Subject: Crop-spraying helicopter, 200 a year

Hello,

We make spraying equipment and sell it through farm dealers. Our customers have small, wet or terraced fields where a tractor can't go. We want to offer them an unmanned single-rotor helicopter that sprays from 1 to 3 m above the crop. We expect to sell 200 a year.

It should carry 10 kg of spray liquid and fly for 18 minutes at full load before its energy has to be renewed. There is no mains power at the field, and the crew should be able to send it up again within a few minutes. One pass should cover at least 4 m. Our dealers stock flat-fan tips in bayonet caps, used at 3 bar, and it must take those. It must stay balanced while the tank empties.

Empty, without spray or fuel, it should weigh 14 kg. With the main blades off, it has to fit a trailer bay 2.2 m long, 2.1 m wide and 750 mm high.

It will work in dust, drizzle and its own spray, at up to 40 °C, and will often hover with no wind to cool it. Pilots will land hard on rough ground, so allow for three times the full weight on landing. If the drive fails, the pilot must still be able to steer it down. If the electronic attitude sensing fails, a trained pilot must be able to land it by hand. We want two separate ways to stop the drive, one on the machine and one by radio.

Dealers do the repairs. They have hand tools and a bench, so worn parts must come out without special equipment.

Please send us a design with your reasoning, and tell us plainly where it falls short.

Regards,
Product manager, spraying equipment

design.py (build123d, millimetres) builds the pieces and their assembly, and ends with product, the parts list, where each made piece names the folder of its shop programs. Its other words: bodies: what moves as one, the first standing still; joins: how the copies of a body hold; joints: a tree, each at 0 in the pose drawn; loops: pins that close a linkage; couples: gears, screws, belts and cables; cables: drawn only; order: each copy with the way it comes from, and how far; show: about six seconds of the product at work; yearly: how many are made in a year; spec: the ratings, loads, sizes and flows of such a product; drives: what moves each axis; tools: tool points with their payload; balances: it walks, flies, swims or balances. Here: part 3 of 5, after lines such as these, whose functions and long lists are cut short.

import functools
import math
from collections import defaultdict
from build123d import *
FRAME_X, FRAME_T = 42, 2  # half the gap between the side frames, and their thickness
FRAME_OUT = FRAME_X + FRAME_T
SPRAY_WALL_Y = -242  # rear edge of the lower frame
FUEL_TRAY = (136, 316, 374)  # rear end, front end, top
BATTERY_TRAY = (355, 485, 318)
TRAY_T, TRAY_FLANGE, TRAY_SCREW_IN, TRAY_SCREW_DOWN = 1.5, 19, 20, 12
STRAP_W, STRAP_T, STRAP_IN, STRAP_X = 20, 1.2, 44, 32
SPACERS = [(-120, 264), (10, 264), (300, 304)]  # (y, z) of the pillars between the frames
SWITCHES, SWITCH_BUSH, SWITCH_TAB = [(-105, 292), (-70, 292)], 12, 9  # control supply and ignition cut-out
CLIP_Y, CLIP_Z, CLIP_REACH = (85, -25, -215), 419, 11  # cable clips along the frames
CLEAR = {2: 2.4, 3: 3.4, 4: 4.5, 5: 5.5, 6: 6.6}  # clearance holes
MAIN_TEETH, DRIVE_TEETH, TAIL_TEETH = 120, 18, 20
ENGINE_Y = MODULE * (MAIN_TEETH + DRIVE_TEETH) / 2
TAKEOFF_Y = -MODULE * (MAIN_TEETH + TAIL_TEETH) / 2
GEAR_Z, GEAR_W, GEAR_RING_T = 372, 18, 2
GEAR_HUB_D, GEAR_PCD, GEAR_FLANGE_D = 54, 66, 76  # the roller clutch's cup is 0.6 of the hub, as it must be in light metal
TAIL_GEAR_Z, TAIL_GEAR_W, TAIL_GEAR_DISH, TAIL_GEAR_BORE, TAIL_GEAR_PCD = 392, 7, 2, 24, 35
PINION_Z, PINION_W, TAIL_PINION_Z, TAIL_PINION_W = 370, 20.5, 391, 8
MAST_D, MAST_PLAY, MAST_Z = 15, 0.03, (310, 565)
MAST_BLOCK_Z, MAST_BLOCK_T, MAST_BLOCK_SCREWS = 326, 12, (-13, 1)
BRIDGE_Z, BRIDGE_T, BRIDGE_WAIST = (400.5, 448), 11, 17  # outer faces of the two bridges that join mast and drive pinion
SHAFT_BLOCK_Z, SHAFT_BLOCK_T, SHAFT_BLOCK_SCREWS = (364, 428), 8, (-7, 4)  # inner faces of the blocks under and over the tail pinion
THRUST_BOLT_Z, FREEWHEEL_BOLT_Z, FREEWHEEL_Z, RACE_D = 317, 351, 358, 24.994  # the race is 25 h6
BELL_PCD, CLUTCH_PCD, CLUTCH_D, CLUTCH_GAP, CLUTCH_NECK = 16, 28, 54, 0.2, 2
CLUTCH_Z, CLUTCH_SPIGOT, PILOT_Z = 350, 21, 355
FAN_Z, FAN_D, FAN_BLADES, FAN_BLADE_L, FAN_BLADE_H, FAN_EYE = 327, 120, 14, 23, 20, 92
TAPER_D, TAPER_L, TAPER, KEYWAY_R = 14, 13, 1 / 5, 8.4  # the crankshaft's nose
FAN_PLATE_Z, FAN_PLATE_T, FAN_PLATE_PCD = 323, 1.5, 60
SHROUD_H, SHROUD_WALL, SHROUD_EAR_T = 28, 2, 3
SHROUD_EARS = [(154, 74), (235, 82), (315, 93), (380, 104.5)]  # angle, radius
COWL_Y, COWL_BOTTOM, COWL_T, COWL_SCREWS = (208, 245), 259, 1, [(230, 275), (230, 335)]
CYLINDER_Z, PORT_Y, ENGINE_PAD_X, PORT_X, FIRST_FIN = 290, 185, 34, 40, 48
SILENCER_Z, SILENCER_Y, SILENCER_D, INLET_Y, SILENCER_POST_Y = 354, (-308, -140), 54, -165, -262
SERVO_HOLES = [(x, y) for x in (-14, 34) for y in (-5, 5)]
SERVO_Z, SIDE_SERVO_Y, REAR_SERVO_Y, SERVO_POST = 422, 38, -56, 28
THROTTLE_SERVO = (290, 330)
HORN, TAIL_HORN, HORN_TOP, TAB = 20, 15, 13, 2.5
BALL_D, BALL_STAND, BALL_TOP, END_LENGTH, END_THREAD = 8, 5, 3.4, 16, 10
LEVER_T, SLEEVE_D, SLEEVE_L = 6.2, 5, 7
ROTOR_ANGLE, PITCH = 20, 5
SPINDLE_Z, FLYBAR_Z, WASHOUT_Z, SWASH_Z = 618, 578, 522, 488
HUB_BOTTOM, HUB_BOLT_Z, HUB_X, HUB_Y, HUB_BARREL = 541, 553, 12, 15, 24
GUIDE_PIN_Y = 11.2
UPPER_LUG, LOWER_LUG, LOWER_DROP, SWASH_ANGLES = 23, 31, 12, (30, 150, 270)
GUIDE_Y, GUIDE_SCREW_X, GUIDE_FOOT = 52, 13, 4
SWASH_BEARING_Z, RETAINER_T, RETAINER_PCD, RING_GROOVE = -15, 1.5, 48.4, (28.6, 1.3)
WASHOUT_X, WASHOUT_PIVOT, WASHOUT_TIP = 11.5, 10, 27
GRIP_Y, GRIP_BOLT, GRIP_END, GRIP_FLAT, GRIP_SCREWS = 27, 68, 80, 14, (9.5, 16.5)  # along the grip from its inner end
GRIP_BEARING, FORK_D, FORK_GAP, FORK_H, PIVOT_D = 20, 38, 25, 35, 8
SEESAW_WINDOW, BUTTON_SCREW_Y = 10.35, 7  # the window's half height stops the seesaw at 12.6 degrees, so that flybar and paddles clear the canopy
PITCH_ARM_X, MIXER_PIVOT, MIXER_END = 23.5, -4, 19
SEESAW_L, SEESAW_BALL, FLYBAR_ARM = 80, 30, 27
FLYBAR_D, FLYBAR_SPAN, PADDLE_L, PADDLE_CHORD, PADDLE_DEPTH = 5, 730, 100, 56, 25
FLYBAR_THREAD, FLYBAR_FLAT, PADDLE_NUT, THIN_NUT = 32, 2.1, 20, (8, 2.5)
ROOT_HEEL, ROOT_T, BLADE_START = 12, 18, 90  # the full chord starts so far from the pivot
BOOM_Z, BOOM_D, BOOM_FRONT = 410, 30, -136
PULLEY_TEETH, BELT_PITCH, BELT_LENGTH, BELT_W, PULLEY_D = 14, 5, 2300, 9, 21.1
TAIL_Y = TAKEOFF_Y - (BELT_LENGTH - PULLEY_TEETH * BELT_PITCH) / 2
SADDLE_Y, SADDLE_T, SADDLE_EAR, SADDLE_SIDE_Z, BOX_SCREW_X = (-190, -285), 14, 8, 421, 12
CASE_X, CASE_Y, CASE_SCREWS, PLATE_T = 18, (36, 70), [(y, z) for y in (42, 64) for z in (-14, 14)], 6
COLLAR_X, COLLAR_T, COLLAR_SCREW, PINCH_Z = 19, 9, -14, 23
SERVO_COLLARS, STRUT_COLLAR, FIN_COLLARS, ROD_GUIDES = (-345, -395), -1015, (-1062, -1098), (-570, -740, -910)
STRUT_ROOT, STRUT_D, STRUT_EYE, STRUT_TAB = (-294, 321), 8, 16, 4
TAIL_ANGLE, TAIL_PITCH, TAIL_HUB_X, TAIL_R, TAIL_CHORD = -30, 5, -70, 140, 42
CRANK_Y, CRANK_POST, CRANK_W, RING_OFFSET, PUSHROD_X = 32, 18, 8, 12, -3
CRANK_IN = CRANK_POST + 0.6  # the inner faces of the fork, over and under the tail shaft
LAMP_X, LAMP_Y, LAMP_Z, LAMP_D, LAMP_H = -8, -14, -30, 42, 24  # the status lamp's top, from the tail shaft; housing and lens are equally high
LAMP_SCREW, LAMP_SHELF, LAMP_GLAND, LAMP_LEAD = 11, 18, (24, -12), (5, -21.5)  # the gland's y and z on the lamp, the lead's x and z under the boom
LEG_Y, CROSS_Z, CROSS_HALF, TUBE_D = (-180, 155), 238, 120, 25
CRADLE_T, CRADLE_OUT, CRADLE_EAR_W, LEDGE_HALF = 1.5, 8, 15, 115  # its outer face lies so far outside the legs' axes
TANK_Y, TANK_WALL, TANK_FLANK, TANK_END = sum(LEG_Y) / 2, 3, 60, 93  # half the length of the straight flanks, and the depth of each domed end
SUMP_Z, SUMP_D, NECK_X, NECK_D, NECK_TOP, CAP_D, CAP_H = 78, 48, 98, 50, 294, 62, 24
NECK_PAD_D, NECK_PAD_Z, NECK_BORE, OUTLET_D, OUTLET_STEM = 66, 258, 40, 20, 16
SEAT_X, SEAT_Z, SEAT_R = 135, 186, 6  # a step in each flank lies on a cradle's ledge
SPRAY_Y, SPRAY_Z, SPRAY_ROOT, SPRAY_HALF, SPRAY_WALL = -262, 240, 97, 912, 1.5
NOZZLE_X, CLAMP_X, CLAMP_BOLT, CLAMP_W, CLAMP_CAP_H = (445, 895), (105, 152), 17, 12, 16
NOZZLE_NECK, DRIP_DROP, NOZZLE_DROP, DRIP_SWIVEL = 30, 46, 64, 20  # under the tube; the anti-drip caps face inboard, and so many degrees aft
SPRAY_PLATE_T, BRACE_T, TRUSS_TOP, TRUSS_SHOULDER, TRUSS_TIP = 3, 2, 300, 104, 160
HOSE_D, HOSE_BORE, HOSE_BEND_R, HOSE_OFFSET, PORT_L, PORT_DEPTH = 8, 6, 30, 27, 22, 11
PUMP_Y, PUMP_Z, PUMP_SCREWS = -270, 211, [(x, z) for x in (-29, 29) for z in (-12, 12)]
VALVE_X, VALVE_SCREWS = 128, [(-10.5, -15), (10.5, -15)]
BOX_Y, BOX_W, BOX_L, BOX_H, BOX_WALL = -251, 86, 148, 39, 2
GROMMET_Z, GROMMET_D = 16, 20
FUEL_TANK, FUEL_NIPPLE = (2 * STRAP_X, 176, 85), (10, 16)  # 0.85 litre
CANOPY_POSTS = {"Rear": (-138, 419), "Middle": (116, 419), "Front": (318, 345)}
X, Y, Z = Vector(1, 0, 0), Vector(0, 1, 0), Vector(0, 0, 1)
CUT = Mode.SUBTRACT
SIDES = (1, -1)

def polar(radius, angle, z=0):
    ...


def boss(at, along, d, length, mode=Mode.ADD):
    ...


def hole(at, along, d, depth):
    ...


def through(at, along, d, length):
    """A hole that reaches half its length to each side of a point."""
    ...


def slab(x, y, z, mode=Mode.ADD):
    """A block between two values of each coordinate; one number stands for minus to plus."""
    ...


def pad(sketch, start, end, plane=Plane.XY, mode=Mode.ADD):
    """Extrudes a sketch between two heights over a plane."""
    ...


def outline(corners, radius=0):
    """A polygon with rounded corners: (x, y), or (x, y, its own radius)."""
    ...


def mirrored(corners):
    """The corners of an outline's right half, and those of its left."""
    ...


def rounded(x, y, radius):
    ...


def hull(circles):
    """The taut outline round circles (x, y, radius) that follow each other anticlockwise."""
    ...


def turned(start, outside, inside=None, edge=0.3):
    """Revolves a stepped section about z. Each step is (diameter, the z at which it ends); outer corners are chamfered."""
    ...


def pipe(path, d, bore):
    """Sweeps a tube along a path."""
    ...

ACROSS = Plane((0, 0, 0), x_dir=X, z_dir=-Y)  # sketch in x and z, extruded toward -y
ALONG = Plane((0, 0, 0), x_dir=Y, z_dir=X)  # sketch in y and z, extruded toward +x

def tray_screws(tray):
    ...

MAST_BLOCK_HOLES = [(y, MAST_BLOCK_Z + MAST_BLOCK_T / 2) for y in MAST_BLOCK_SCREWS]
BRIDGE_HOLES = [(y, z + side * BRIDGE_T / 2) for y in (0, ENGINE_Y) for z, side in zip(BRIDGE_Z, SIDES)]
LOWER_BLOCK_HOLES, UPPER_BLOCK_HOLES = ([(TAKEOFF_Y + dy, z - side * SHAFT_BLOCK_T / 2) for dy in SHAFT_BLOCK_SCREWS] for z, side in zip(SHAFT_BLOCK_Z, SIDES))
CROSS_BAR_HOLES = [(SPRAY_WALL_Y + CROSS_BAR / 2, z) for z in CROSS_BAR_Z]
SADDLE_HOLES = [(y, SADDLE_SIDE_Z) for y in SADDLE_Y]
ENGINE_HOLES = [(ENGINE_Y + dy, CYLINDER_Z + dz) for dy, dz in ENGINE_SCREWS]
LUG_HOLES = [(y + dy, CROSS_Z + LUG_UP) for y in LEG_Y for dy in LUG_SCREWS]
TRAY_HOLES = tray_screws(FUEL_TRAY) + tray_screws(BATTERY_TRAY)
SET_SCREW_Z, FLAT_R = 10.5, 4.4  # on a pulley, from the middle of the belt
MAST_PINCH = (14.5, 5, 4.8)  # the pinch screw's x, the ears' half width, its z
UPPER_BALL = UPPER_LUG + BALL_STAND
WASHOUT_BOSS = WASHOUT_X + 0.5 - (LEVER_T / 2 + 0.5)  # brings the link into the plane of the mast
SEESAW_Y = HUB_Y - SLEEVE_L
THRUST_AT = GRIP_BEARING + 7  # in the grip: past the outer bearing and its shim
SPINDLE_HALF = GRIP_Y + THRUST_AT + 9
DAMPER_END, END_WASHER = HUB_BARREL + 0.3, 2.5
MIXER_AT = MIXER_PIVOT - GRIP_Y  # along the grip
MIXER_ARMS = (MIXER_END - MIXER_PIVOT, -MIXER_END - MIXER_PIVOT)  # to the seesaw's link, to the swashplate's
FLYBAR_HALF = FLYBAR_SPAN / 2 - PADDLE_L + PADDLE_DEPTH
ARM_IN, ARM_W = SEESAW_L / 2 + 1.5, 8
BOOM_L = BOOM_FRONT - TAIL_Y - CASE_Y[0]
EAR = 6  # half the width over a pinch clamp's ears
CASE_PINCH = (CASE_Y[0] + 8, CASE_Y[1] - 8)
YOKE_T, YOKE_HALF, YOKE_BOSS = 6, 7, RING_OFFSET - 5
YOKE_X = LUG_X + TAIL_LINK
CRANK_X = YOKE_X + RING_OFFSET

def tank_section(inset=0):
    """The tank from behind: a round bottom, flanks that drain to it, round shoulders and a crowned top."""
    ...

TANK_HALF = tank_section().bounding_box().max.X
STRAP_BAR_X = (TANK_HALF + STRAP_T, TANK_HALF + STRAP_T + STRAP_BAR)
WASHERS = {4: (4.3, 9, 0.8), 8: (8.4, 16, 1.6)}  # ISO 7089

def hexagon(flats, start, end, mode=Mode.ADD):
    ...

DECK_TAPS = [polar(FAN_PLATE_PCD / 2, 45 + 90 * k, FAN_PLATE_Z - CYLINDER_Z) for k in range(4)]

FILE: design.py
def make_fuel_tank():
    width, length, height = FUEL_TANK
    with BuildPart() as part:
        for inset, mode in ((0, Mode.ADD), (1.5, CUT)):
            pad(rounded(width / 2 - inset, (inset, height - inset), 10 - inset), -length / 2 + inset, length / 2 - inset, ACROSS, mode)
        foot, rise = Vector(0, 12 - length / 2, height - 12), Vector(0, -2, 3).normalized()
        boss(foot, rise, 18, 58)  # the filler neck reaches up to the canopy's mast opening
        hole(foot, rise, 15, 58)
        boss(foot + rise * 58, rise, 24, 12)  # cap with vent
        boss((width / 2 - 1, *FUEL_NIPPLE), X, 4, 9)  # nipple of the weighted pick-up
        hole((width / 2 - 2, *FUEL_NIPPLE), X, 2, 10)
    return part.part


def make_strap(*edges):
    """Round the tray and over a load's right edges (x, z, radius), and their twins on the left."""
    right = [(STRAP_X - 0.3, 0.3 - TRAY_T, 0.3), *[(x - r, z - r, r) for x, z, r in edges]]
    with BuildPart() as part:
        for grow, mode in ((STRAP_T, Mode.ADD), (0, CUT)):
            pad(hull(mirrored([(x, z, r + grow) for x, z, r in right])), -STRAP_W / 2, STRAP_W / 2, ACROSS, mode)
    return part.part


def make_pack(width, length, height, radius=2):
    """A battery, pad or electronic unit."""
    with BuildPart() as part:
        pad(rounded(width / 2, (0, height), radius), -length / 2, length / 2, ACROSS)
    return part.part


IGNITION_PITCH = BATTERY_TRAY[1] - BATTERY_TRAY[0] - 2 * TRAY_SCREW_IN


def make_ignition():
    with BuildPart() as part:
        pad(rounded(IGNITION_PITCH / 2 + 5, 6, 4), 0, 2)
        pad(rounded((-40, 28), (-5, 27), 3), 0, 17)
        with GridLocations(IGNITION_PITCH, 1, 2, 1):
            Hole(CLEAR[3] / 2)
    return part.part


def make_switch():
    """Its origin is on the panel's outer face."""
    with BuildPart() as part:
        slab(14, 7.5, (-20, -FRAME_T))
        for side in SIDES:
            slab((side * SWITCH_TAB - 3, side * SWITCH_TAB + 3), 0.4, (-28, -20))
        boss((0, 0, -FRAME_T), Z, SWITCH_BUSH, 10)
        boss((0, 0, 8), Z, 5, 14)
    return part.part


def make_switch_nut():
    with BuildPart() as part:
        hexagon(18, 0, 6)
        hole((0, 0, 0), Z, SWITCH_BUSH, 6)
    return part.part


CLIP_UP = 7


def make_cable_clip():
    """Its origin is on its screw, and its loop lies toward +y."""
    with BuildPart() as part:
        pad(rounded(4, (-4.5, CLIP_REACH + 3), 1.5), 0, 2)
        slab(4, (CLIP_REACH - 3, CLIP_REACH + 1.5), (0, 4))
        boss((-4, CLIP_REACH, CLIP_UP), X, 10.4, 8)
        through((0, CLIP_REACH, CLIP_UP), X, 8, 8)
        hole((0, 0, 0), Z, CLEAR[3], 2)
    return part.part


def make_grommet(d, bore, wall, length, lip=3):
    with BuildPart() as part:
        turned(-length / 2, [(d + lip, -wall / 2), (d, wall / 2), (d + lip, length / 2)], [(bore, length / 2)], edge=0)
    return part.part


def make_sealing_grommet(leads):
    """A closed grommet, pierced so that it hugs each lead."""
    with BuildPart() as part:
        turned(-3, [(GROMMET_D + 4, -BOX_WALL / 2), (GROMMET_D + 1.4, BOX_WALL / 2), (GROMMET_D + 4, 3)], edge=0)
        for x, up, d in leads.values():
            through((x, up, 0), Z, d, 6)
    return part.part


def make_tube_plug(d, bore):
    with BuildPart() as part:
        turned(-11, [(bore + 0.5, 0), (d, 3)], edge=0.9)
        hole((0, 0, -11), Z, bore - 3, 11)
    return part.part


def make_tail_belt():
    """Its origin is the middle of the front pulley; each strand, taut at 150 N, runs straight and twists a quarter turn, 4 mm clear of the boom at mid-span.
    The front pulley turns anticlockwise from above, so the right strand runs forward. It comes off the bottom of the tail pulley, and the left strand runs aft onto its top:
    the upper tail blade moves aft, nose first. The belt's teeth are left off"""
    inner, outer, span, straight = PULLEY_D / 2, PULLEY_D / 2 + 1.7, TAKEOFF_Y - TAIL_Y, 20
    with BuildPart() as wrap:
        boss((0, 0, -BELT_W / 2), Z, 2 * outer, BELT_W)
        through((0, 0, 0), Z, 2 * inner, BELT_W)
        slab(outer, (-outer, 0), BELT_W, CUT)
        for side in SIDES:
            slab((side * inner, side * outer), (-straight, 0), BELT_W / 2)
    with BuildPart() as part:
        add(wrap.part)
        add(Pos(0, -span, 0) * Rot(0, 90, 0) * Rot(0, 0, 180) * wrap.part)
        for side in SIDES:
            middle = side * (inner + outer) / 2
            start, end = Vector(middle, -straight, 0), Vector(0, straight - span, -middle)
            loft([Pos(start + (end - start) * k / 6) * Rot(0, 15 * k, 0) * (ACROSS * rounded((outer - inner) / 2, BELT_W / 2, 0)) for k in range(7)])
    return part.part


def make_lamp_housing():
    """Hangs from z = 0 by two screws; its lead enters from the front."""
    with BuildPart() as part:
        turned(-LAMP_H - 5, [(LAMP_D - 4, -LAMP_H), (LAMP_D, -6), (LAMP_D - 6, 0)], edge=1)
        boss((LAMP_LEAD[0] - LAMP_X, 0, LAMP_GLAND[1]), Y, 8, LAMP_GLAND[0])
        for side in SIDES:
            hole((0, side * LAMP_SCREW, 0), -Z, 3, 8)
    return part.part


def make_lamp_lens():
    with BuildPart() as part:
        for d, depth, radius, mode in ((LAMP_D + 2, LAMP_H, 6, Mode.ADD), (LAMP_D - 4, LAMP_H - 3, 3, CUT)):
            revolve(Plane.XZ * outline([(0, 0), (0, -depth), (d / 2, -depth, radius), (d / 2, 0)]), Axis.Z, mode=mode)
    return part.part


def make_tank_strap():
    """Runs over the tank; each end is looped through a ledge and sewn back. Its buckle is left off"""
    widest, under, (near, far) = tank_section().edges().sort_by(Axis.X)[-1].arc_center.Y, SEAT_Z - CRADLE_T, STRAP_BAR_X
    with BuildSketch() as loop:
        eye = add(outline([(near, under), (far, under), (far, SEAT_Z + 1), (near, SEAT_Z + 12)]))
        offset(amount=STRAP_T)
        add(eye, mode=CUT)
        mirror(about=Plane.YZ)
    with BuildPart() as part:
        for grow, mode in ((STRAP_T, Mode.ADD), (0, CUT)):
            pad(tank_section(-grow) + rounded(TANK_HALF + grow, (0, widest), 0), -STRAP_W / 2, STRAP_W / 2, ACROSS, mode)
        slab(2 * TANK_HALF, STRAP_W, (0, SEAT_Z), CUT)
        pad(loop.sketch, -STRAP_W / 2, STRAP_W / 2, ACROSS)
    return part.part


NECK_H = NECK_TOP - NECK_PAD_Z


def make_filler_neck():
    """Its origin is under its flange; its spigot centres it in the tank's opening."""
    with BuildPart() as part:
        turned(-TANK_WALL, [(NECK_BORE - 0.4, 0), (NECK_D + 4, 3), (NECK_D - 4, NECK_H - CAP_H), (NECK_D, NECK_H)], [(NECK_BORE - 5, 3), (NECK_BORE, NECK_H)], edge=0.5)
    return part.part


def make_tank_cap():
    with BuildPart() as part:
        turned(-CAP_H, [(CAP_D, 3)], edge=1.5)
        hole((0, 0, 0), -Z, NECK_D, CAP_H)
        hole((0, 0, 0), Z, 1.5, 3)  # vent
        for k in range(16):
            hole(polar(CAP_D / 2 + 1, 22.5 * k, 3), -Z, 4, CAP_H + 3)
    return part.part


OUTLET_DROP = 15


def push_fit(at, along, length=PORT_L):
    """A push-in port for 8 mm hose."""
    boss(at, along, 13, length)
    hole(Vector(at) + along * length, -along, HOSE_D, PORT_DEPTH)


def make_tank_outlet():
    """An elbow whose barb pushes through a grommet, with a strainer basket and a drain plug; its origin is on the sump's underside."""
    with BuildPart() as part:
        turned(-30, [(11, -22), (OUTLET_STEM, -6), (26, -2), (OUTLET_STEM, TANK_WALL + 2), (OUTLET_STEM + 1.4, TANK_WALL + 3.2), (OUTLET_STEM, 26)], edge=0.6)
        push_fit((0, 0, -OUTLET_DROP), -Y)
        hole((0, 0, -OUTLET_DROP - 3), Z, 9, OUTLET_DROP + 26)
        hole((0, 0, -OUTLET_DROP), -Y, HOSE_BORE, PORT_L)
        for z in range(8, 24, 5):
            through((0, 0, z), X if z % 2 else Y, 3, 20)
    return part.part


PUMP_PORT = 40


def make_pump_head():
    back = SPRAY_WALL_Y - SPRAY_PLATE_T - PUMP_Y
    with BuildPart() as part:
        pad(rounded(23, (-23, back), 7), -22, 14)
        pad(rounded(34, 17, 4), -back, -back + 3, ACROSS)
        for side in SIDES:
            push_fit((0, 0, 0), X * side, PUMP_PORT)
        through((0, 0, 0), X, HOSE_BORE, 2 * PUMP_PORT)
        hole((0, 0, -22), Z, 30, 6)
        for x, z in PUMP_SCREWS:
            hole((x, back, z), -Y, CLEAR[3], 3)
    return part.part


def make_pump_motor():
    with BuildPart() as part:
        turned(-92, [(16, -87), (38, -80), (42, -22), (30, -16)], edge=1)
    return part.part


VALVE_INLET = 34


def make_valve():
    """An inlet elbow below that faces the pump, an outlet to each side, the coil on top."""
    back = SPRAY_WALL_Y - SPRAY_Y - HOSE_OFFSET
    with BuildPart() as part:
        slab(14.5, (back, back + 3), (-20, 8))
        slab(9, (back, 9), 9)
        boss((0, 6, 9), Z, 24, 30)
        boss((0, 0, 0), -Z, 12, VALVE_INLET)
        boss((7, 0, -VALVE_INLET), -X, 13, 7)
        push_fit((0, 0, -VALVE_INLET), -X)
        for side in SIDES:
            push_fit((0, 0, 0), X * side)
        through((0, 0, 0), X, HOSE_BORE, 2 * PORT_L)
        hole((0, 0, 0), -Z, HOSE_BORE - 1, VALVE_INLET)
        hole((3, 0, -VALVE_INLET), -X, HOSE_BORE, PORT_L)
        for x, z in VALVE_SCREWS:
            hole((x, back, z), Y, CLEAR[3], 3)
    return part.part


def make_nozzle_body():
    """Clamps the tube, which lies along x, by a screw on top; a tee ahead of it feeds the neck."""
    with BuildPart() as part:
        boss((-12, 0, 0), X, 34, 24)
        fillet(part.edges().filter_by(GeomType.CIRCLE), 3)
        pad(rounded(8, (10, 25), 7), -6, 6, ACROSS)  # the clamp's ears
        boss((0, -9, 19.5), Y, 7, 18)
        pad(hull([(0, -20, 9), (HOSE_OFFSET - 2, -20, 6), (HOSE_OFFSET, 0, 6), (0, 0, 10)]), -7, 7, ALONG)
        boss((0, 0, 0), -Z, 20, NOZZLE_NECK)
        for side in SIDES:
            push_fit((0, HOSE_OFFSET, 0), X * side)
        through((0, 0, 0), X, TUBE_D, 24)
        through((0, HOSE_OFFSET, 0), X, HOSE_BORE, 2 * PORT_L)
        hole((0, HOSE_OFFSET - 1.5, 0), -Z, 4, 23)
        hole((0, HOSE_OFFSET - 1.5, -20), -Y, 3.6, HOSE_OFFSET - 1.5)
        hole((0, 0, -17), -Z, 5, NOZZLE_NECK)
        hole((0, 0, -NOZZLE_NECK), Z, 12, 6)
    return part.part


def make_nozzle_stem():
    """Swivels in the body's neck. The knurled cap of the anti-drip diaphragm stands out toward +x."""
    with BuildPart() as part:
        boss((11, 0, -DRIP_DROP), X, 30, 26)
        fillet(part.edges().filter_by(GeomType.CIRCLE), 7)
        for k in range(12):
            hole(Vector(11, 0, -DRIP_DROP) + ALONG.from_local_coords(polar(15.6, 30 * k + 15)), X, 3, 26)
        boss((0, 0, -DRIP_DROP), X, 18, 16)
        turned(-NOZZLE_DROP - 10, [(15, -NOZZLE_DROP), (20, -NOZZLE_NECK), (12, 6 - NOZZLE_NECK)], [(5, 6 - NOZZLE_NECK)], edge=0)
        hole((0, 0, 0), -Z, 5, NOZZLE_DROP)
    return part.part


def make_nozzle_cap():
    """A bayonet cap with a flat-fan tip."""
    with BuildPart() as part:
        revolve(Plane.XZ * outline([(0, 0), (0, -27), (6, -27, 3), (10, -17, 8), (10, 0)]), Axis.Z)
        hole((0, 0, 0), -Z, 15, 10)
        hole((0, 0, 0), -Z, 5, 23)
        hole((0, 0, 0), -Z, 1, 27)
        slab(8, 0.6, (-27, -25.5), CUT)
    return part.part


def make_port_plug():
    with BuildPart() as part:
        turned(-PORT_DEPTH, [(HOSE_D, 0), (11, 3)], edge=0.5)
    return part.part


HOSE_Y = SPRAY_Y + HOSE_OFFSET
CENTRE_PORT = Vector(0, LEG_Y[0] - HOSE_OFFSET, CROSS_Z)


def hose_runs():
    """Each hose: the mouth that it leaves and its way out, the corners that it rounds, the mouth that it enters and its way in."""
    line = lambda x: Vector(x, HOSE_Y, SPRAY_Z)
    outlet, inlet = SUMP_Z - OUTLET_DROP, Vector(VALVE_X - PORT_L, HOSE_Y, SPRAY_Z - VALVE_INLET)
    return {"Suction hose": ((0, TANK_Y - PORT_L, outlet), -Y, [(0, -60, outlet), (-75, -215, 160), (-75, PUMP_Y, PUMP_Z)], (-PUMP_PORT, PUMP_Y, PUMP_Z), X),
            "Pressure hose": ((PUMP_PORT, PUMP_Y, PUMP_Z), X, [(PUMP_PORT + 13, PUMP_Y, PUMP_Z), inlet - X * 13], inlet, X),
            "Centre hose": (line(VALVE_X - PORT_L), -X, [], CENTRE_PORT + X * PORT_L, -X),
            "Left hose": (CENTRE_PORT - X * PORT_L, -X, [], line(PORT_L - NOZZLE_X[0]), -X),
            "Right hose": (line(VALVE_X + PORT_L), X, [], line(NOZZLE_X[0] - PORT_L), X),
            "Outer hose": (line(NOZZLE_X[0] + PORT_L), X, [], line(NOZZLE_X[1] - PORT_L), X)}


def make_hose(name):
    start, out, passes, end, way = hose_runs()[name]
    start, end = Vector(start), Vector(end)
    straight = max((end - start).length - 72, 2)
    with BuildPart() as part:
        with BuildLine() as path:
            if passes:
                FilletPolyline(start - out * PORT_DEPTH, *passes, end + way * PORT_DEPTH, radius=HOSE_BEND_R)
            else:
                Line(start - out * PORT_DEPTH, start + out * 2)
                Spline(start + out * 2, end - way * straight, tangents=(out, way))
                Line(end - way * straight, end + way * PORT_DEPTH)
        pipe(path.wire(), HOSE_D, HOSE_BORE)
    return part.part


# ---------------------------------------------------------------- layout: where each copy goes, on which body, and how it comes in
places, bodies, ways = defaultdict(list), defaultdict(list), {}
joins, joints, loops, hardware, shanks = [], [], [], {}, {}


def frame_at(origin, z, x=None):
    return Location(Plane(origin, x_dir=x, z_dir=z))


def point(place, at=(0, 0, 0)):
    return (place * Pos(at)).position


def heading(place, way):
    return point(place, way) - point(place)


def listed(vector):
    return [round(v, 4) + 0.0 for v in Vector(vector)]


def put(piece, place, body="frame", way=None):
    """Adds a copy. It comes in from `way`, in its own coordinates; from its +z if none is given."""
    places[piece].append(place)
    copy = f"{piece}-{len(places[piece])}"
    bodies[body].append(copy)
    ways[copy] = heading(place, way or Z).normalized()
    return copy


def standard(piece, name, place, body, way=None):
    hardware[piece] = name
    return put(piece, place, body, way)


# Socket screws are of class 12.9 and button screws of class 10.9. Each one without a lock nut goes in with thread-locker.
def screw(d, length, place, body="frame"):
    return standard(f"Screw M{d}x{length}", f"ISO4762 M{d}x{length}", place, body)


def button(d, length, place, body="frame"):
    return standard(f"Button screw M{d}x{length}", f"ISO7380 M{d}x{length}", place, body)


def tapping(length, place):
    return standard(f"Tapping screw 2.9x{length}", f"TAPPING 2.9x{length}", place, "frame")


def set_screw(d, length, place, body):
    return standard(f"Set screw M{d}x{length}", f"ISO4026 M{d}x{length}", place, body)


def nut(d, place, body="frame"):
    return standard(f"Lock nut M{d}", f"ISO10511 M{d}", place, body)


def washer(d, place, body="frame"):
    return standard(f"Washer M{d}", f"ISO7089 M{d}", place, body)


def bolt(d, length, middle, out, grip, body="frame", on=Location()):
    """A screw and a lock nut through a given thickness."""
    middle = Vector(middle)
    return [screw(d, length, on * frame_at(middle + out * grip / 2, out), body), nut(d, on * frame_at(middle - out * grip / 2, -out), body)]


def shear_bolt(d, length, middle, out, grip, body, on):
    """A bolt whose plain shank crosses both shear planes, and its lock nut."""
    middle, piece = Vector(middle), f"Shanked bolt M{d}x{length}"
    shanks[piece] = (d, length, grip - 2)
    return [put(piece, on * frame_at(middle + out * grip / 2, out), body), nut(d, on * frame_at(middle - out * grip / 2, -out), body)]


def clinch_nuts(sheet, seats):
    nuts = [standard("Clinch nut M3", "CLINCH M3", place, "frame") for place in seats]
    joins.extend([n, sheet, "press"] for n in nuts)
    return fit(sheet, nuts, travel=10)


def bearing(size, place, shaft_body, housing_body, housing, way=None, join="press"):
    """Both rings of a ball bearing; the outer one is pressed or bonded into its housing."""
    rings = (put(f"Bearing {size} inner", place, shaft_body, way), put(f"Bearing {size} outer", place, housing_body, way))
    joins.append([rings[1], housing, join])
    return rings


def joint(name, kind, on, moves, at, axis, **more):
    joints.append({"name": name, "type": kind, "on": on, "moves": moves, "at": listed(at), "axis": listed(axis), **more})


def fit(*items, travel=60):
    """Steps of assembly: each item is a copy, a tuple of copies that go in together, or a list of items. Like copies from one side share a step."""
    steps = []
    for item in items:
        if isinstance(item, list):
            steps += fit(*item, travel=travel) if not any(isinstance(i, dict) for i in item) else item
        else:
            copies = list(item) if isinstance(item, tuple) else [item]
            steps.append({"put": copies, "from": listed(ways[copies[0]]), "travel": travel})
    merged = []
    for step in steps:
        last, kind = merged[-1] if merged else {}, lambda s: s["put"][0].rpartition("-")[0]
        if "from" in last and "from" in step and last["from"] == step["from"] and kind(last) == kind(step) and kind(step) in hardware:
            last["put"] += step["put"]
        else:
            merged.append(step)
    return merged


def group(name, steps, way, travel):
    return [{"group": name, "steps": steps}, {"put": ["@" + name], "from": listed(way), "travel": travel}]


def laid_in(copy, how):
    return [{"put": [copy], "in_place": how}]


def ball_on(place, body, length):
    """A link ball standing on a face; returns its place, its body and its screw."""
    centre = place * Pos(0, 0, BALL_STAND)
    return centre, body, screw(3, length, centre * Pos(0, 0, BALL_TOP), body)


def ball_end(ball, toward, body):
    """A ball end round that ball, its shank toward a point."""
    centre, owner, _ = ball
    along, axis = (Vector(toward) - point(centre)).normalized(), heading(centre, Z)
    end = put("Ball end", frame_at(point(centre), axis - along * axis.dot(along), along), body, -X)
    return end, put("Link ball", centre, owner)


ROD_LENGTHS = {}


def link(name, rod, first, second, way=None, close=True):
    """A threaded rod with a ball end on each of two balls; returns its steps of assembly."""
    a, b = point(first[0]), point(second[0])
    along = (b - a).normalized()
    length = ROD_LENGTHS.setdefault(rod, math.floor((b - a).length - 2 * (END_LENGTH - END_THREAD + 1.3)))
    shaft = put(rod, frame_at((a + b) / 2 - along * length / 2, along), name)
    ends = [ball_end(first, b, name), ball_end(second, a, name)]
    joint(name, "ball", first[1], name, a, along, range=[-25, 25])  # that is its rock; about its screw it turns freely
    loops.append({"type": "ball", "between": [name, second[1]], "at": listed(b)})
    if way == "through its guides":
        return fit(shaft, travel=length + 60) + fit(ends, first[2], second[2], travel=20)
    steps = group(name, fit(shaft, ends), way or (heading(first[0], Z) + heading(second[0], Z)).normalized(), 25) + fit(first[2], travel=20)
    return steps + (fit(second[2], travel=20) if close else [])


def pivot(place, body, length):
    """A lever's pivot on a face: washer, then sleeve and screw, which go in after the lever."""
    return put("Pivot washer", place, body), [put("Pivot sleeve", place, body), screw(3, length, place * Pos(0, 0, SLEEVE_L + 1), body)]


def servo(name, kind, place, horn_way, limit, way=-Z):
    """A servo whose horn points along `horn_way`; returns both its parts, the horn with its screw, and the ball on the horn."""
    horn, radius = frame_at(point(place), heading(place, Z), horn_way), TAIL_HORN if kind == "Tail" else HORN
    parts = (put(f"{kind} servo", place, way=way), put(f"{kind} servo shaft", horn, name, way))
    arm = [put(f"Servo horn {radius}", horn, name), button(3, 6, horn * Pos(0, 0, HORN_TOP), name)]
    joins.append([arm[0], parts[1], "press"])  # a spline and the centre screw hold it
    joint(name, "hinge", "frame", name, point(horn, (0, 0, 6)), heading(place, Z), range=[-limit, limit])
    return parts, arm, ball_on(horn * Pos(radius, 0, HORN_TOP), name, 12)

def servo_fixing(place):
    """Two nut plates behind a 2 mm plate, and four screws."""
    nuts = [put("Servo nut", place * Pos(x, 0, FRAME_T)) for x, _ in SERVO_HOLES[::2]]
    return [nuts, [screw(3, 10, place * frame_at((x, y, -TAB), -Z)) for x, y in SERVO_HOLES]]


def side_screws(side, spots, d=4, length=10, under=0):
    """Screws through a side frame, and through what lies under their heads."""
    return [button(d, length, frame_at((side * (FRAME_OUT + under), y, z), X * side)) for y, z in spots]


def cable_clip(side, y, z, up):
    return put("Cable clip", frame_at((side * FRAME_OUT, y, z), X * side, Y * side * up))


def along_y(y, z, x=0):
    """For pieces whose z lies along the helicopter and whose y is up."""
    return frame_at((x, y, z), Y, -X)


FLIP = Rot(0, 180, 0)
order = []

# Each side frame is dressed on the bench: canopy posts, gear lugs, and a swashplate servo with its link
still = Pos(0, 0, SWASH_Z)
servo_places = {"right servo": frame_at((FRAME_OUT, SIDE_SERVO_Y, SERVO_Z), -X, Y), "left servo": frame_at((-FRAME_OUT, SIDE_SERVO_Y, SERVO_Z), X, Y),
                "rear servo": frame_at((-FRAME_X + SERVO_POST + TAB, REAR_SERVO_Y, SERVO_Z), X, -Y)}
swash_servos, servo_links, swash_balls = {}, {}, []
for (name, place), angle in zip(servo_places.items(), SWASH_ANGLES):
    swash_servos[name], arm, horn_ball = servo(name, "Swash", place, Y if name == "rear servo" else -Y, 27)
    swash_ball = ball_on(still * frame_at(polar(LOWER_LUG, angle, -LOWER_DROP), polar(1, angle)), "lower ring", 14)
    servo_links[name] = fit(arm) + link(name + " link", "Servo rod", horn_ball, swash_ball, heading(place, Z), close=False)
    swash_balls.append(swash_ball[2])
dressed = {}
for side, name in ((-1, "left servo"), (1, "right servo")):
    inside = lambda y, z: frame_at((side * FRAME_X, y, z), X * -side)
    dressed[side] = fit(put("Side frame", frame_at((side * (FRAME_X + FRAME_T / 2) - FRAME_T / 2, 0, 0), X, Y)),
                        [put(f"{post} post", frame_at((side * FRAME_OUT, y, z), X * side)) for post, (y, z) in CANOPY_POSTS.items()], [button(4, 8, inside(*at)) for at in CANOPY_POSTS.values()],
                        [put("Gear lug", frame_at((side * FRAME_OUT, y, CROSS_Z), X * side, Y * side)) for y in LEG_Y], [button(4, 12, inside(*at)) for at in LUG_HOLES],
                        swash_servos[name], servo_fixing(servo_places[name])) + servo_links[name]
    for y in CLIP_Y if side < 0 else CLIP_Y[:2]:
        dressed[side] += fit(cable_clip(side, y, CLIP_Z, -1), side_screws(side, [(y, CLIP_Z)], 3, 10, 2), nut(3, inside(y, CLIP_Z)), travel=20)
order += dressed[-1]

# Mast, with both gears and the freewheel between them.
rotor = Rot(0, 0, ROTOR_ANGLE)
gear, tail_gear, top = rotor * Pos(0, 0, GEAR_Z), rotor * Pos(0, 0, TAIL_GEAR_Z), rotor * Pos(0, 0, BRIDGE_Z[1])
joint("main rotor", "hinge", "frame", "rotor", point(top), -Z)
joins += [["Freewheel-1", "Gear hub-1", "press"], ["Mast collar-1", "Mast-1", "clamp"]]
gears = fit(put("Freewheel sleeve", rotor * Pos(0, 0, FREEWHEEL_BOLT_Z), "rotor"), put("Tail gear", tail_gear, "rotor"),
            [button(3, 6, tail_gear * Pos(polar(TAIL_GEAR_PCD / 2, 45 + 90 * k, TAIL_GEAR_W - TAIL_GEAR_DISH)), "rotor") for k in range(4)])
gears += group("main gear", fit(put("Gear hub", gear, "rotor"), put("Freewheel", Pos(0, 0, FREEWHEEL_Z), "rotor", -Z), put("Main gear", gear, "rotor"), put("Gear ring", gear * Pos(0, 0, GEAR_W * 2 / 3), "rotor"),
                                [button(4, 14, gear * Pos(polar(GEAR_PCD / 2, 60 * k, GEAR_W * 2 / 3 + GEAR_RING_T)), "rotor") for k in range(6)]), -Z, 60)
gears += fit(put("Gear collar", rotor * Pos(0, 0, FREEWHEEL_BOLT_Z), "rotor", -Z))
steps = fit(put("Mast", rotor * Pos(0, 0, MAST_Z[0]), "rotor")) + group("gears", gears, -Z, 100) + fit(shear_bolt(4, 35, (0, 0, FREEWHEEL_BOLT_Z), X, 30, "rotor", rotor))
block = put("Mast block", Pos(0, 0, MAST_BLOCK_Z))
steps += group("mast block", fit(block, bearing("6002", Pos(0, 0, MAST_BLOCK_Z), "rotor", "frame", block, -Z)), -Z, 40)
steps += fit(put("Thrust collar", rotor * Pos(0, 0, THRUST_BOLT_Z), "rotor", -Z), shear_bolt(4, 30, (0, 0, THRUST_BOLT_Z), X, 24, "rotor", rotor))

# The drive pinion is built into its two bridges, which then slide down the mast
crank, bell = Pos(0, ENGINE_Y, 0), Pos(0, ENGINE_Y, PINION_Z) * Rot(0, 0, -ROTOR_ANGLE * MAIN_TEETH / DRIVE_TEETH)
pinion_top = crank * Pos(0, 0, BRIDGE_Z[1])
joint("drive pinion", "hinge", "frame", "drive pinion", point(pinion_top), Z)
stack = fit(put("Drive pinion", bell, "drive pinion"))
for name, place in (("lower", Pos(0, 0, BRIDGE_Z[0])), ("upper", Pos(0, 0, BRIDGE_Z[1]) * FLIP)):
    bridge = put("Bearing bridge", place)
    stack += group(f"{name} bridge", fit(bridge, bearing("6002", place, "rotor", "frame", bridge, -Z), bearing("6200", crank * place, "drive pinion", "frame", bridge, -Z)), Z, 60)
    stack += fit(put("Pinion spacer", crank * place * Pos(0, 0, 9), "drive pinion")) if name == "lower" else []
stack += fit(put("Shaft washer", pinion_top, "drive pinion"), screw(6, 12, pinion_top * Pos(0, 0, END_WASHER), "drive pinion"),
             put("Swash guide", along_y(GUIDE_Y, SWASH_Z), way=Y), [screw(3, 12, Pos(side * GUIDE_SCREW_X, GUIDE_Y, BRIDGE_Z[1] + GUIDE_FOOT)) for side in SIDES])
steps += group("bridges", stack, Z, 220) + fit(put("Mast collar", top, "rotor"), travel=130) + fit(screw(3, 10, top * frame_at(MAST_PINCH, Y), "rotor"), travel=20)
joins += [["Clutch liner-1", "Clutch bell-1", "glue"]]
steps += fit(put("Clutch bell", bell, "drive pinion", -Z), put("Clutch liner", bell * Pos(0, 0, -21), "drive pinion", -Z),
             [button(3, 8, bell * frame_at(polar(BELL_PCD / 2, 120 * k, -3), -Z), "drive pinion") for k in range(3)])

# The engine comes up onto the pinion's nose, which centres it before its screws are tightened
engine, fan_plate = crank * Pos(0, 0, CYLINDER_Z), crank * Pos(0, 0, FAN_PLATE_Z)
ears = [fan_plate * Pos(polar(radius, angle)) for angle, radius in SHROUD_EARS]
joint("crank", "hinge", "frame", "crank", point(engine, (0, 0, 22)), Z)
power = fit((put("Engine", engine), put("Crankshaft", engine, "crank"))) + group("fan plate", clinch_nuts(put("Fan plate", fan_plate), [ear * FLIP for ear in ears]), Z, 40)
clutch = put("Clutch", crank * Pos(0, 0, CLUTCH_Z), "crank")
power += fit([button(3, 6, engine * Pos(at + Z * FAN_PLATE_T)) for at in DECK_TAPS], put("Fan", crank * Pos(0, 0, FAN_Z), "crank"),
             washer(8, crank * Pos(0, 0, FAN_Z + TAPER_L), "crank"), nut(8, crank * Pos(0, 0, FAN_Z + TAPER_L + WASHERS[8][2]), "crank"))
power += group("clutch", fit(clutch, bearing("688", crank * Pos(0, 0, PILOT_Z), "drive pinion", "crank", clutch)), Z, 20)
power += fit([button(4, 16, crank * Pos(0, side * CLUTCH_PCD / 2, CLUTCH_Z + 10), "crank") for side in SIDES],
             put("Shroud", fan_plate * Pos(0, 0, FAN_PLATE_T)), [button(3, 6, ear * Pos(0, 0, FAN_PLATE_T + SHROUD_EAR_T)) for ear in ears])
mounts = {side: put("Engine mount", frame_at((side * (ENGINE_PAD_X + FRAME_X) / 2 - (FRAME_X - ENGINE_PAD_X) / 2, ENGINE_Y, CYLINDER_Z), X, Y)) for side in SIDES}
order += fit(mounts[-1]) + group("power train", steps + group("engine", power, -Z, 60), X, 200)
order += group("cowl", clinch_nuts(put("Cowl", Location()), [frame_at((side * (FRAME_X - COWL_T), y, z), X * -side) for side in SIDES for y, z in COWL_SCREWS]), Y, 55)
order[-1] = {"put": ["@cowl"], "path": [[0, 55, 0], [120, 0, 0]]}  # in from the open side, then back over the spark plug


def pulley(place, body):
    return [put("Pulley flange", place, body), put("Pulley", place, body), set_screw(4, 5, place * frame_at((FLAT_R + 5, 0, SET_SCREW_Z), X), body)]


def shaft_block(name, place):
    block = put("Shaft block", place)
    return group(f"{name} take-off block", fit(block, bearing("6800", place, "tail pinion", "frame", block, -Z)), heading(place, Z), 30)


rear = servo_places["rear servo"]
order += group("rear servo", fit(swash_servos["rear servo"], [put("Servo post", rear * Pos(x, 0, -TAB - SERVO_POST), way=-Z) for x, _ in SERVO_HOLES[::2]],
                                 [screw(3, 10, rear * Pos(x, y, 0)) for x, y in SERVO_HOLES]) + servo_links["rear servo"], X, 120)
order += fit([button(3, 10, rear * frame_at((x, y, -TAB - SERVO_POST - FRAME_T), -Z)) for x, y in SERVO_HOLES])

# Tail take-off; its upper block waits for the belt
takeoff = Pos(0, TAKEOFF_Y, 0) * Rot(0, 0, (180 - ROTOR_ANGLE * MAIN_TEETH) / TAIL_TEETH)
joint("tail pinion", "hinge", "frame", "tail pinion", (0, TAKEOFF_Y, SHAFT_BLOCK_Z[1]), Z)
order += group("tail take-off", fit(put("Tail pinion", takeoff * Pos(0, 0, TAIL_PINION_Z), "tail pinion"), pulley(takeoff * Pos(0, 0, BOOM_Z), "tail pinion"))
               + shaft_block("lower", Pos(0, TAKEOFF_Y, SHAFT_BLOCK_Z[0]) * FLIP), -Y, 230)

trays = {}
for name, tray in (("Fuel tray", FUEL_TRAY), ("Battery tray", BATTERY_TRAY)):
    trays[name] = Pos(0, (tray[0] + tray[1]) / 2, tray[2])
    order += group(name.lower(), clinch_nuts(put(name, trays[name]), [frame_at((side * (FRAME_X - TRAY_T), y, z), X * -side) for side in SIDES for y, z in tray_screws(tray)]), X, 120)
order += fit([put("Frame spacer", frame_at((-FRAME_X, y, z), X)) for y, z in [*SPACERS, STRUT_ROOT]], [put("Cross bar", frame_at((0, y, z), Y, X), way=X) for y, z in CROSS_BAR_HOLES],
             put("Silencer", Pos(0, 0, SILENCER_Z), way=X), mounts[1], [put("Boom saddle", along_y(y, BOOM_Z), way=-X) for y in SADDLE_Y], travel=120)


def frame_screws(side):
    """All that holds one side frame to what lies between."""
    return fit(side_screws(side, MAST_BLOCK_HOLES + BRIDGE_HOLES + LOWER_BLOCK_HOLES + CROSS_BAR_HOLES + SADDLE_HOLES + SPACERS + [(SILENCER_POST_Y, SILENCER_Z)]), side_screws(side, ENGINE_HOLES, 4, 20),
               side_screws(side, COWL_SCREWS, 3, 5), side_screws(side, TRAY_HOLES, 3, 8, 2 if side > 0 else 0))


order += frame_screws(-1)
throttle_place = frame_at((FRAME_OUT + TAB, *THROTTLE_SERVO), X, -Y)
throttle_servo, throttle_horn, throttle_ball = servo("throttle", "Throttle", throttle_place, -Z, 33, Z)
switches = [frame_at((FRAME_OUT, y, z), X, Z) for y, z in SWITCHES]
right = fit(throttle_servo, [put("Servo nut", throttle_place * Pos(x, 0, -TAB - FRAME_T - 4), way=-Z) for x, _ in SERVO_HOLES[::2]], [screw(3, 10, throttle_place * Pos(x, y, 0)) for x, y in SERVO_HOLES],
            throttle_horn, [put("Switch", place, way=-Z) for place in switches], [standard("Switch nut", "ISO4035 M12x0.75", place, "frame") for place in switches])
order += group("right frame", dressed[1] + right, X, 120)
order += fit(put("Ignition", frame_at((FRAME_OUT, sum(BATTERY_TRAY[:2]) / 2, BATTERY_TRAY[2] - TRAY_SCREW_DOWN), X, Y)), [cable_clip(1, y, z, 1) for y, z in tray_screws(FUEL_TRAY)]) + frame_screws(1)

# Swashplate and washout
swash = rotor * Pos(0, 0, SWASH_Z)
joint("swash lift", "slide", "rotor", "swash ball", point(swash), Z, range=[-9, 9])
joint("swash tilt", "ball", "swash ball", "upper ring", point(swash), Z, range={"tilt": [-10, 10], "lean": [-10, 10], "turn": [-2, 2]})
joint("swash bearing", "hinge", "upper ring", "lower ring", point(swash, (0, 0, -11.5)), Z)
guide_ball = still * frame_at((0, GUIDE_Y, -LOWER_DROP), Y)
joint("guide ball", "slide", "lower ring", "guide ball", point(guide_ball), Y, range=[-3, 4])
loops.append({"type": "slot", "between": ["frame", "guide ball"], "at": listed(point(guide_ball)), "axis": [0, 1, 0], "along": [0, 0, 1]})
lower = put("Lower ring", still, "lower ring")
rings = bearing("6806", still * Pos(0, 0, SWASH_BEARING_Z), "upper ring", "lower ring", lower, -Z, "glue")
retainer = still * frame_at((0, 0, SWASH_BEARING_Z), -Z, X)
pin = standard("Swash pin", "ISO2338 3x40", still * frame_at((0, LOWER_LUG - 7.5, -LOWER_DROP), Y), "lower ring")
joins += [[rings[0], "Upper ring-1", "glue"], ["Swash race-1", "Upper ring-1", "press"], [pin, lower, "press"]]
steps = fit(lower, rings, put("Swash retainer", retainer, "lower ring"), [button(3, 6, retainer * Pos(polar(RETAINER_PCD / 2, 120 * k, RETAINER_T)), "lower ring") for k in range(3)],
            put("Upper ring", swash, "upper ring"), (put("Swash race", swash, "upper ring"), put("Swash ball", swash, "swash ball")))
order += group("swashplate", steps + laid_in(put("Retaining ring", retainer, "upper ring"), "wound"), Z, 100)
order += fit(put("Ring ball", guide_ball, "guide ball", heading(guide_ball.inverse(), Z)), pin, swash_balls, travel=44)

washout = rotor * Pos(0, 0, WASHOUT_Z)
joint("washout", "slide", "rotor", "washout base", point(washout), Z, range=[-6, 6])
steps, washout_balls, washout_tips = fit(put("Washout base", washout, "washout base")), [], []
for k in (1, 2):
    half, arm, strut = Rot(0, 0, 180 * (k - 1)), f"washout arm {k}", f"washout link {k}"
    face = washout * half * frame_at((WASHOUT_X, WASHOUT_PIVOT, 0), X, Y)
    lever = face * Pos(0, 0, 0.5)
    knee = lever * Pos(UPPER_BALL - WASHOUT_PIVOT, 0, -WASHOUT_BOSS) * FLIP
    body = washout * half * frame_at((0, UPPER_BALL, 0), X, Y)
    ball = ball_on(swash * half * frame_at((0, UPPER_LUG, 0), Y), "upper ring", 14)
    joint(arm, "hinge", "washout base", arm, point(lever), heading(lever, Z), range=[-20, 20])
    joint(strut, "hinge", arm, strut, point(body), heading(lever, Z), range=[-20, 20])
    loops.append({"type": "ball", "between": [strut, "upper ring"], "at": listed(point(ball[0]))})
    foot = WASHOUT_Z - SWASH_Z - END_LENGTH
    under, fixing = pivot(knee, arm, 14)
    hanger = fit(put("Washout link", body, strut), set_screw(3, 16, body * frame_at((0, -foot - 8, 0), -Y), strut), ball_end(ball, point(body), strut))
    under_arm, arm_fixing = pivot(face, "washout base", 12)
    steps += fit(under_arm) + group(arm, fit(put("Washout arm", lever, arm), under) + group(strut, hanger, heading(knee, Z), 20) + fit(fixing), heading(face, Z), 40) + fit(arm_fixing)
    washout_balls.append(ball[2])
    washout_tips.append(ball_on(lever * frame_at((-WASHOUT_TIP - WASHOUT_PIVOT, 0, LEVER_T / 2), -X), arm, 14))
order += group("washout", steps, Z, 100) + fit(washout_balls, travel=20)

# Rotor head
head, flybar = rotor * Pos(0, 0, SPINDLE_Z), rotor * Pos(0, 0, FLYBAR_Z)
joint("teeter", "hinge", "rotor", "seesaw", point(flybar), heading(rotor, Y), range=[-12, 12])
joint("paddle pitch", "hinge", "seesaw", "flybar", point(flybar), heading(rotor, X), range=[-25, 25])
hub, seesaw = put("Hub", head, "rotor"), put("Seesaw", flybar * frame_at((0, 0, 0), X, -Z), "seesaw")
halves = [Rot(0, 0, 0), Rot(0, 0, 180)]
pins = [standard("Guide pin", "ISO2338 3x30", rotor * half * frame_at((0, GUIDE_PIN_Y, HUB_BOTTOM + 7.5), -Z), "rotor") for half in halves]
joins += [[p, hub, "press"] for p in pins]
steps = fit(hub, pins, seesaw, put("Spindle", head * frame_at((0, 0, 0), Y), "rotor"), put("Head button", head * Pos(0, 0, 15), "rotor"),
            [button(4, 10, head * Pos(0, side * BUTTON_SCREW_Y, 19.5), "rotor") for side in SIDES], travel=130)
for half in halves:
    face = flybar * half * frame_at((0, SEESAW_Y, 0), Y)
    steps += fit(bearing("685", face * Pos(0, 0, SLEEVE_L - 5), "seesaw", "rotor", hub), put("Pivot sleeve", face, "seesaw"), screw(3, 12, face * Pos(0, 0, SLEEVE_L + 1), "seesaw"),
                 bearing("685", flybar * half * frame_at((SEESAW_L / 2 - 5, 0, 0), X), "flybar", "seesaw", seesaw))
steps += fit(put("Flybar", flybar * frame_at((-FLYBAR_HALF, 0, 0), X, Y), "flybar"), travel=2 * FLYBAR_HALF)
head_links, blades = [], []
for k, half in enumerate(halves, 1):
    bar, grip_body, mixer = flybar * half, f"grip {k}", f"mixer {k}"
    paddle = bar * frame_at((FLYBAR_SPAN / 2 - PADDLE_L, 0, 0), X, -Y)
    lock, captive = (standard("Thin nut M5", "ISO4035 M5", paddle * Pos(0, 0, z) * Rot(0, 0, 90), "flybar", way) for z, way in ((-THIN_NUT[1], Z), (PADDLE_NUT, X)))
    span = head * half * frame_at((0, 0, 0), Y, X)
    grip = span * Pos(0, 0, GRIP_Y) * Rot(0, 0, -PITCH)
    joint(f"blade pitch {k}", "hinge", "rotor", grip_body, point(grip), -heading(grip, Z), range=[-3 - PITCH, 12 - PITCH])
    copy = put("Grip", grip, grip_body)
    lever = grip * frame_at((PITCH_ARM_X + 0.5, 0, MIXER_AT), X, Z)
    joint(mixer, "hinge", grip_body, mixer, point(lever), heading(lever, Z), range=[-20, 20])
    under, fixing = pivot(lever * Pos(0, 0, -0.5), grip_body, 14)
    thrust = grip * Pos(0, 0, THRUST_AT)
    steps += fit([put("Damping ring", span * Pos(0, 0, DAMPER_END - 1.5 - 3 * n), "rotor") for n in (1, 0)], put("Damper spacer", span * Pos(0, 0, DAMPER_END), "rotor"))
    steps += group(grip_body, fit(copy, bearing("6900", grip, "rotor", grip_body, copy, -Z), bearing("6900", grip * Pos(0, 0, GRIP_BEARING), "rotor", grip_body, copy),
                                  put("Thrust shim", thrust * Pos(0, 0, -1), grip_body)), heading(grip, Z), 60)
    steps += fit((put("Thrust bearing race", thrust, grip_body), put("Thrust bearing washer", thrust * Pos(0, 0, 6), "rotor")), put("Spindle washer", span * Pos(0, 0, SPINDLE_HALF), "rotor"),
                 screw(6, 16, span * Pos(0, 0, SPINDLE_HALF + END_WASHER), "rotor"), put("Pitch arm", grip * Rot(90, 0, 0), grip_body, X),
                 [screw(3, 16, grip * frame_at((PITCH_ARM_X, 0, z), X), grip_body) for z in GRIP_SCREWS], under, put("Mixing arm", lever, mixer), fixing)
    tips = [ball_on(lever * Pos(x, 0, LEVER_T), mixer, 14) for x in MIXER_ARMS]
    head_links += link(f"seesaw link {k}", "Seesaw rod", ball_on(bar * frame_at((SEESAW_BALL, 7, 0), Y), "seesaw", 12), tips[0])
    head_links += link(f"pitch link {k}", "Pitch rod", ball_on(swash * half * frame_at((UPPER_LUG, 0, 0), X), "upper ring", 14), tips[1])
    head_links += fit(put("Flybar shim", bar * frame_at((SEESAW_L / 2, 0, 0), X), "flybar"), put("Flybar arm", bar, "flybar", X), travel=FLYBAR_HALF + 20)
    head_links += fit(set_screw(4, 6, bar * frame_at((ARM_IN + ARM_W / 2, FLYBAR_FLAT + 6, 0), Y), "flybar"), lock, travel=30)
    head_links += group(f"paddle {k}", fit(put("Paddle", paddle, "flybar"), captive, travel=20), heading(paddle, Z), 30)
    head_links += link(f"flybar link {k}", "Flybar rod", washout_tips[k - 1], ball_on(bar * frame_at((0, -FLYBAR_ARM, 0), -Y), "flybar", 14))
    root = grip * Pos(0, 0, GRIP_BOLT)
    washers = [put("Root washer", root * frame_at(Y * side * ROOT_T / 2, Y * side), grip_body) for side in SIDES]
    blades += group(f"blade {k}", fit(put("Blade", root, grip_body), washers), heading(root, Z), 40)
    blades += fit(shear_bolt(PIVOT_D, 45, (0, 0, 0), -Y, FORK_H, grip_body, root))
order += group("rotor head", steps, Z, 60) + fit(shear_bolt(4, 30, (0, 0, HUB_BOLT_Z), X, 2 * HUB_X, "rotor", rotor), travel=36) + head_links

# Tail
tail = Pos(0, TAIL_Y, BOOM_Z)
shaft = tail * frame_at((0, 0, 0), X, Z) * Rot(0, 0, TAIL_ANGLE)  # z along the shaft, x along the first blade
spin = tail * Rot(TAIL_ANGLE, 0, 0)
joint("tail rotor", "hinge", "frame", "tail rotor", point(tail), X)
joint("tail slider", "slide", "tail rotor", "slider", point(tail, (YOKE_X, 0, 0)), X, range=[-5.8, 5.6])
joint("slider bearing", "hinge", "slider", "pitch ring", point(tail, (CRANK_X, 0, 0)), X)
boom = put("Tail boom", along_y(TAIL_Y + CASE_Y[0], BOOM_Z))
steps = fit(boom)
for y in sorted([*SERVO_COLLARS, STRUT_COLLAR, *FIN_COLLARS, *ROD_GUIDES]):
    if y in ROD_GUIDES:
        copy = put("Rod guide", frame_at((0, y, BOOM_Z), -Y, X), way=-Z)
        joins.append([copy, boom, "glue"])
        steps += fit(copy, travel=BOOM_L)
    else:
        copy = put("Boom collar", frame_at((0, y, BOOM_Z), -Y, X), way=-Z)
        joins.append([copy, boom, "clamp"])
        steps += fit(copy, travel=BOOM_L) + fit(screw(4, 12, frame_at((EAR, y, BOOM_Z + PINCH_Z), X)))
case = put("Tail case", along_y(TAIL_Y, BOOM_Z), way=-Z)
joins.append([case, boom, "clamp"])
steps += fit(case, [screw(4, 12, tail * frame_at((-EAR, y, PINCH_Z), -X)) for y in CASE_PINCH])


def tail_plate(name, side, fitting, held_by, thickness):
    """A bearing plate and its screws, two of which hold a fitting too."""
    place = tail * frame_at((side * CASE_X, 0, 0), X * side, Y)
    plate = put("Tail plate", place)
    steps = group(f"{name} tail plate", fit(plate, bearing("6800", place, "tail rotor", "frame", plate, -Z)), X * side, 80) + fitting
    return steps + fit([screw(3, 12 + extra, tail * frame_at((side * (CASE_X + PLATE_T + extra), y, z), X * side)) for y, z in CASE_SCREWS for extra in [thickness * ((y, z) in held_by)]])


steps += tail_plate("left", -1, fit(put("Crank bracket", tail, way=-X)), CASE_SCREWS[:2], 4)
steps += group("tail shaft", fit(put("Tail shaft", shaft, "tail rotor"), pulley(shaft, "tail rotor")), X, 110)
lever = tail * Pos(CRANK_X, CRANK_Y, 0)
joint("bellcrank", "hinge", "frame", "bellcrank", point(lever, (0, 0, -CRANK_POST)), Z, range=[-10, 10])
pivots = [pivot(lever * frame_at(Z * side * CRANK_POST, Z * side), "frame", 14) for side in SIDES]
steps += fit([under for under, _ in pivots], put("Bellcrank", lever, "bellcrank", -X), [fixing for _, fixing in pivots])
slider, ring_place = shaft * Pos(0, 0, YOKE_X), tail * frame_at((CRANK_X, 0, 0), X, Y)
ring = put("Pitch ring", ring_place, "pitch ring")
rings = bearing("6800", slider * Pos(0, 0, YOKE_T / 2 + YOKE_BOSS), "slider", "pitch ring", ring, join="glue")
pins = [standard("Fork pin", "ISO2338 3x12", tail * frame_at((CRANK_X, 0, side * (CRANK_POST - 6)), Z * side), "pitch ring") for side in SIDES]
joins += [[rings[0], "Slider sleeve-1", "press"], ["Pitch yoke-1", "Slider sleeve-1", "press"], *[[p, ring, "press"] for p in pins]]
loops += [{"type": "slot", "between": ["bellcrank", "pitch ring"], "at": listed(point(tail, (CRANK_X, 0, side * (CRANK_IN + LEVER_T / 2)))), "axis": [0, 0, 1], "along": [0, 1, 0]} for side in SIDES]
steps += group("tail slider", fit(ring, rings, put("Slider sleeve", slider, "slider"), put("Pitch yoke", slider, "slider", -Z)), -X, 60) + fit(pins)
tail_hub = spin * Pos(TAIL_HUB_X, 0, 0)
rotor_steps, link_steps = fit(put("Tail hub", tail_hub, "tail rotor")), []
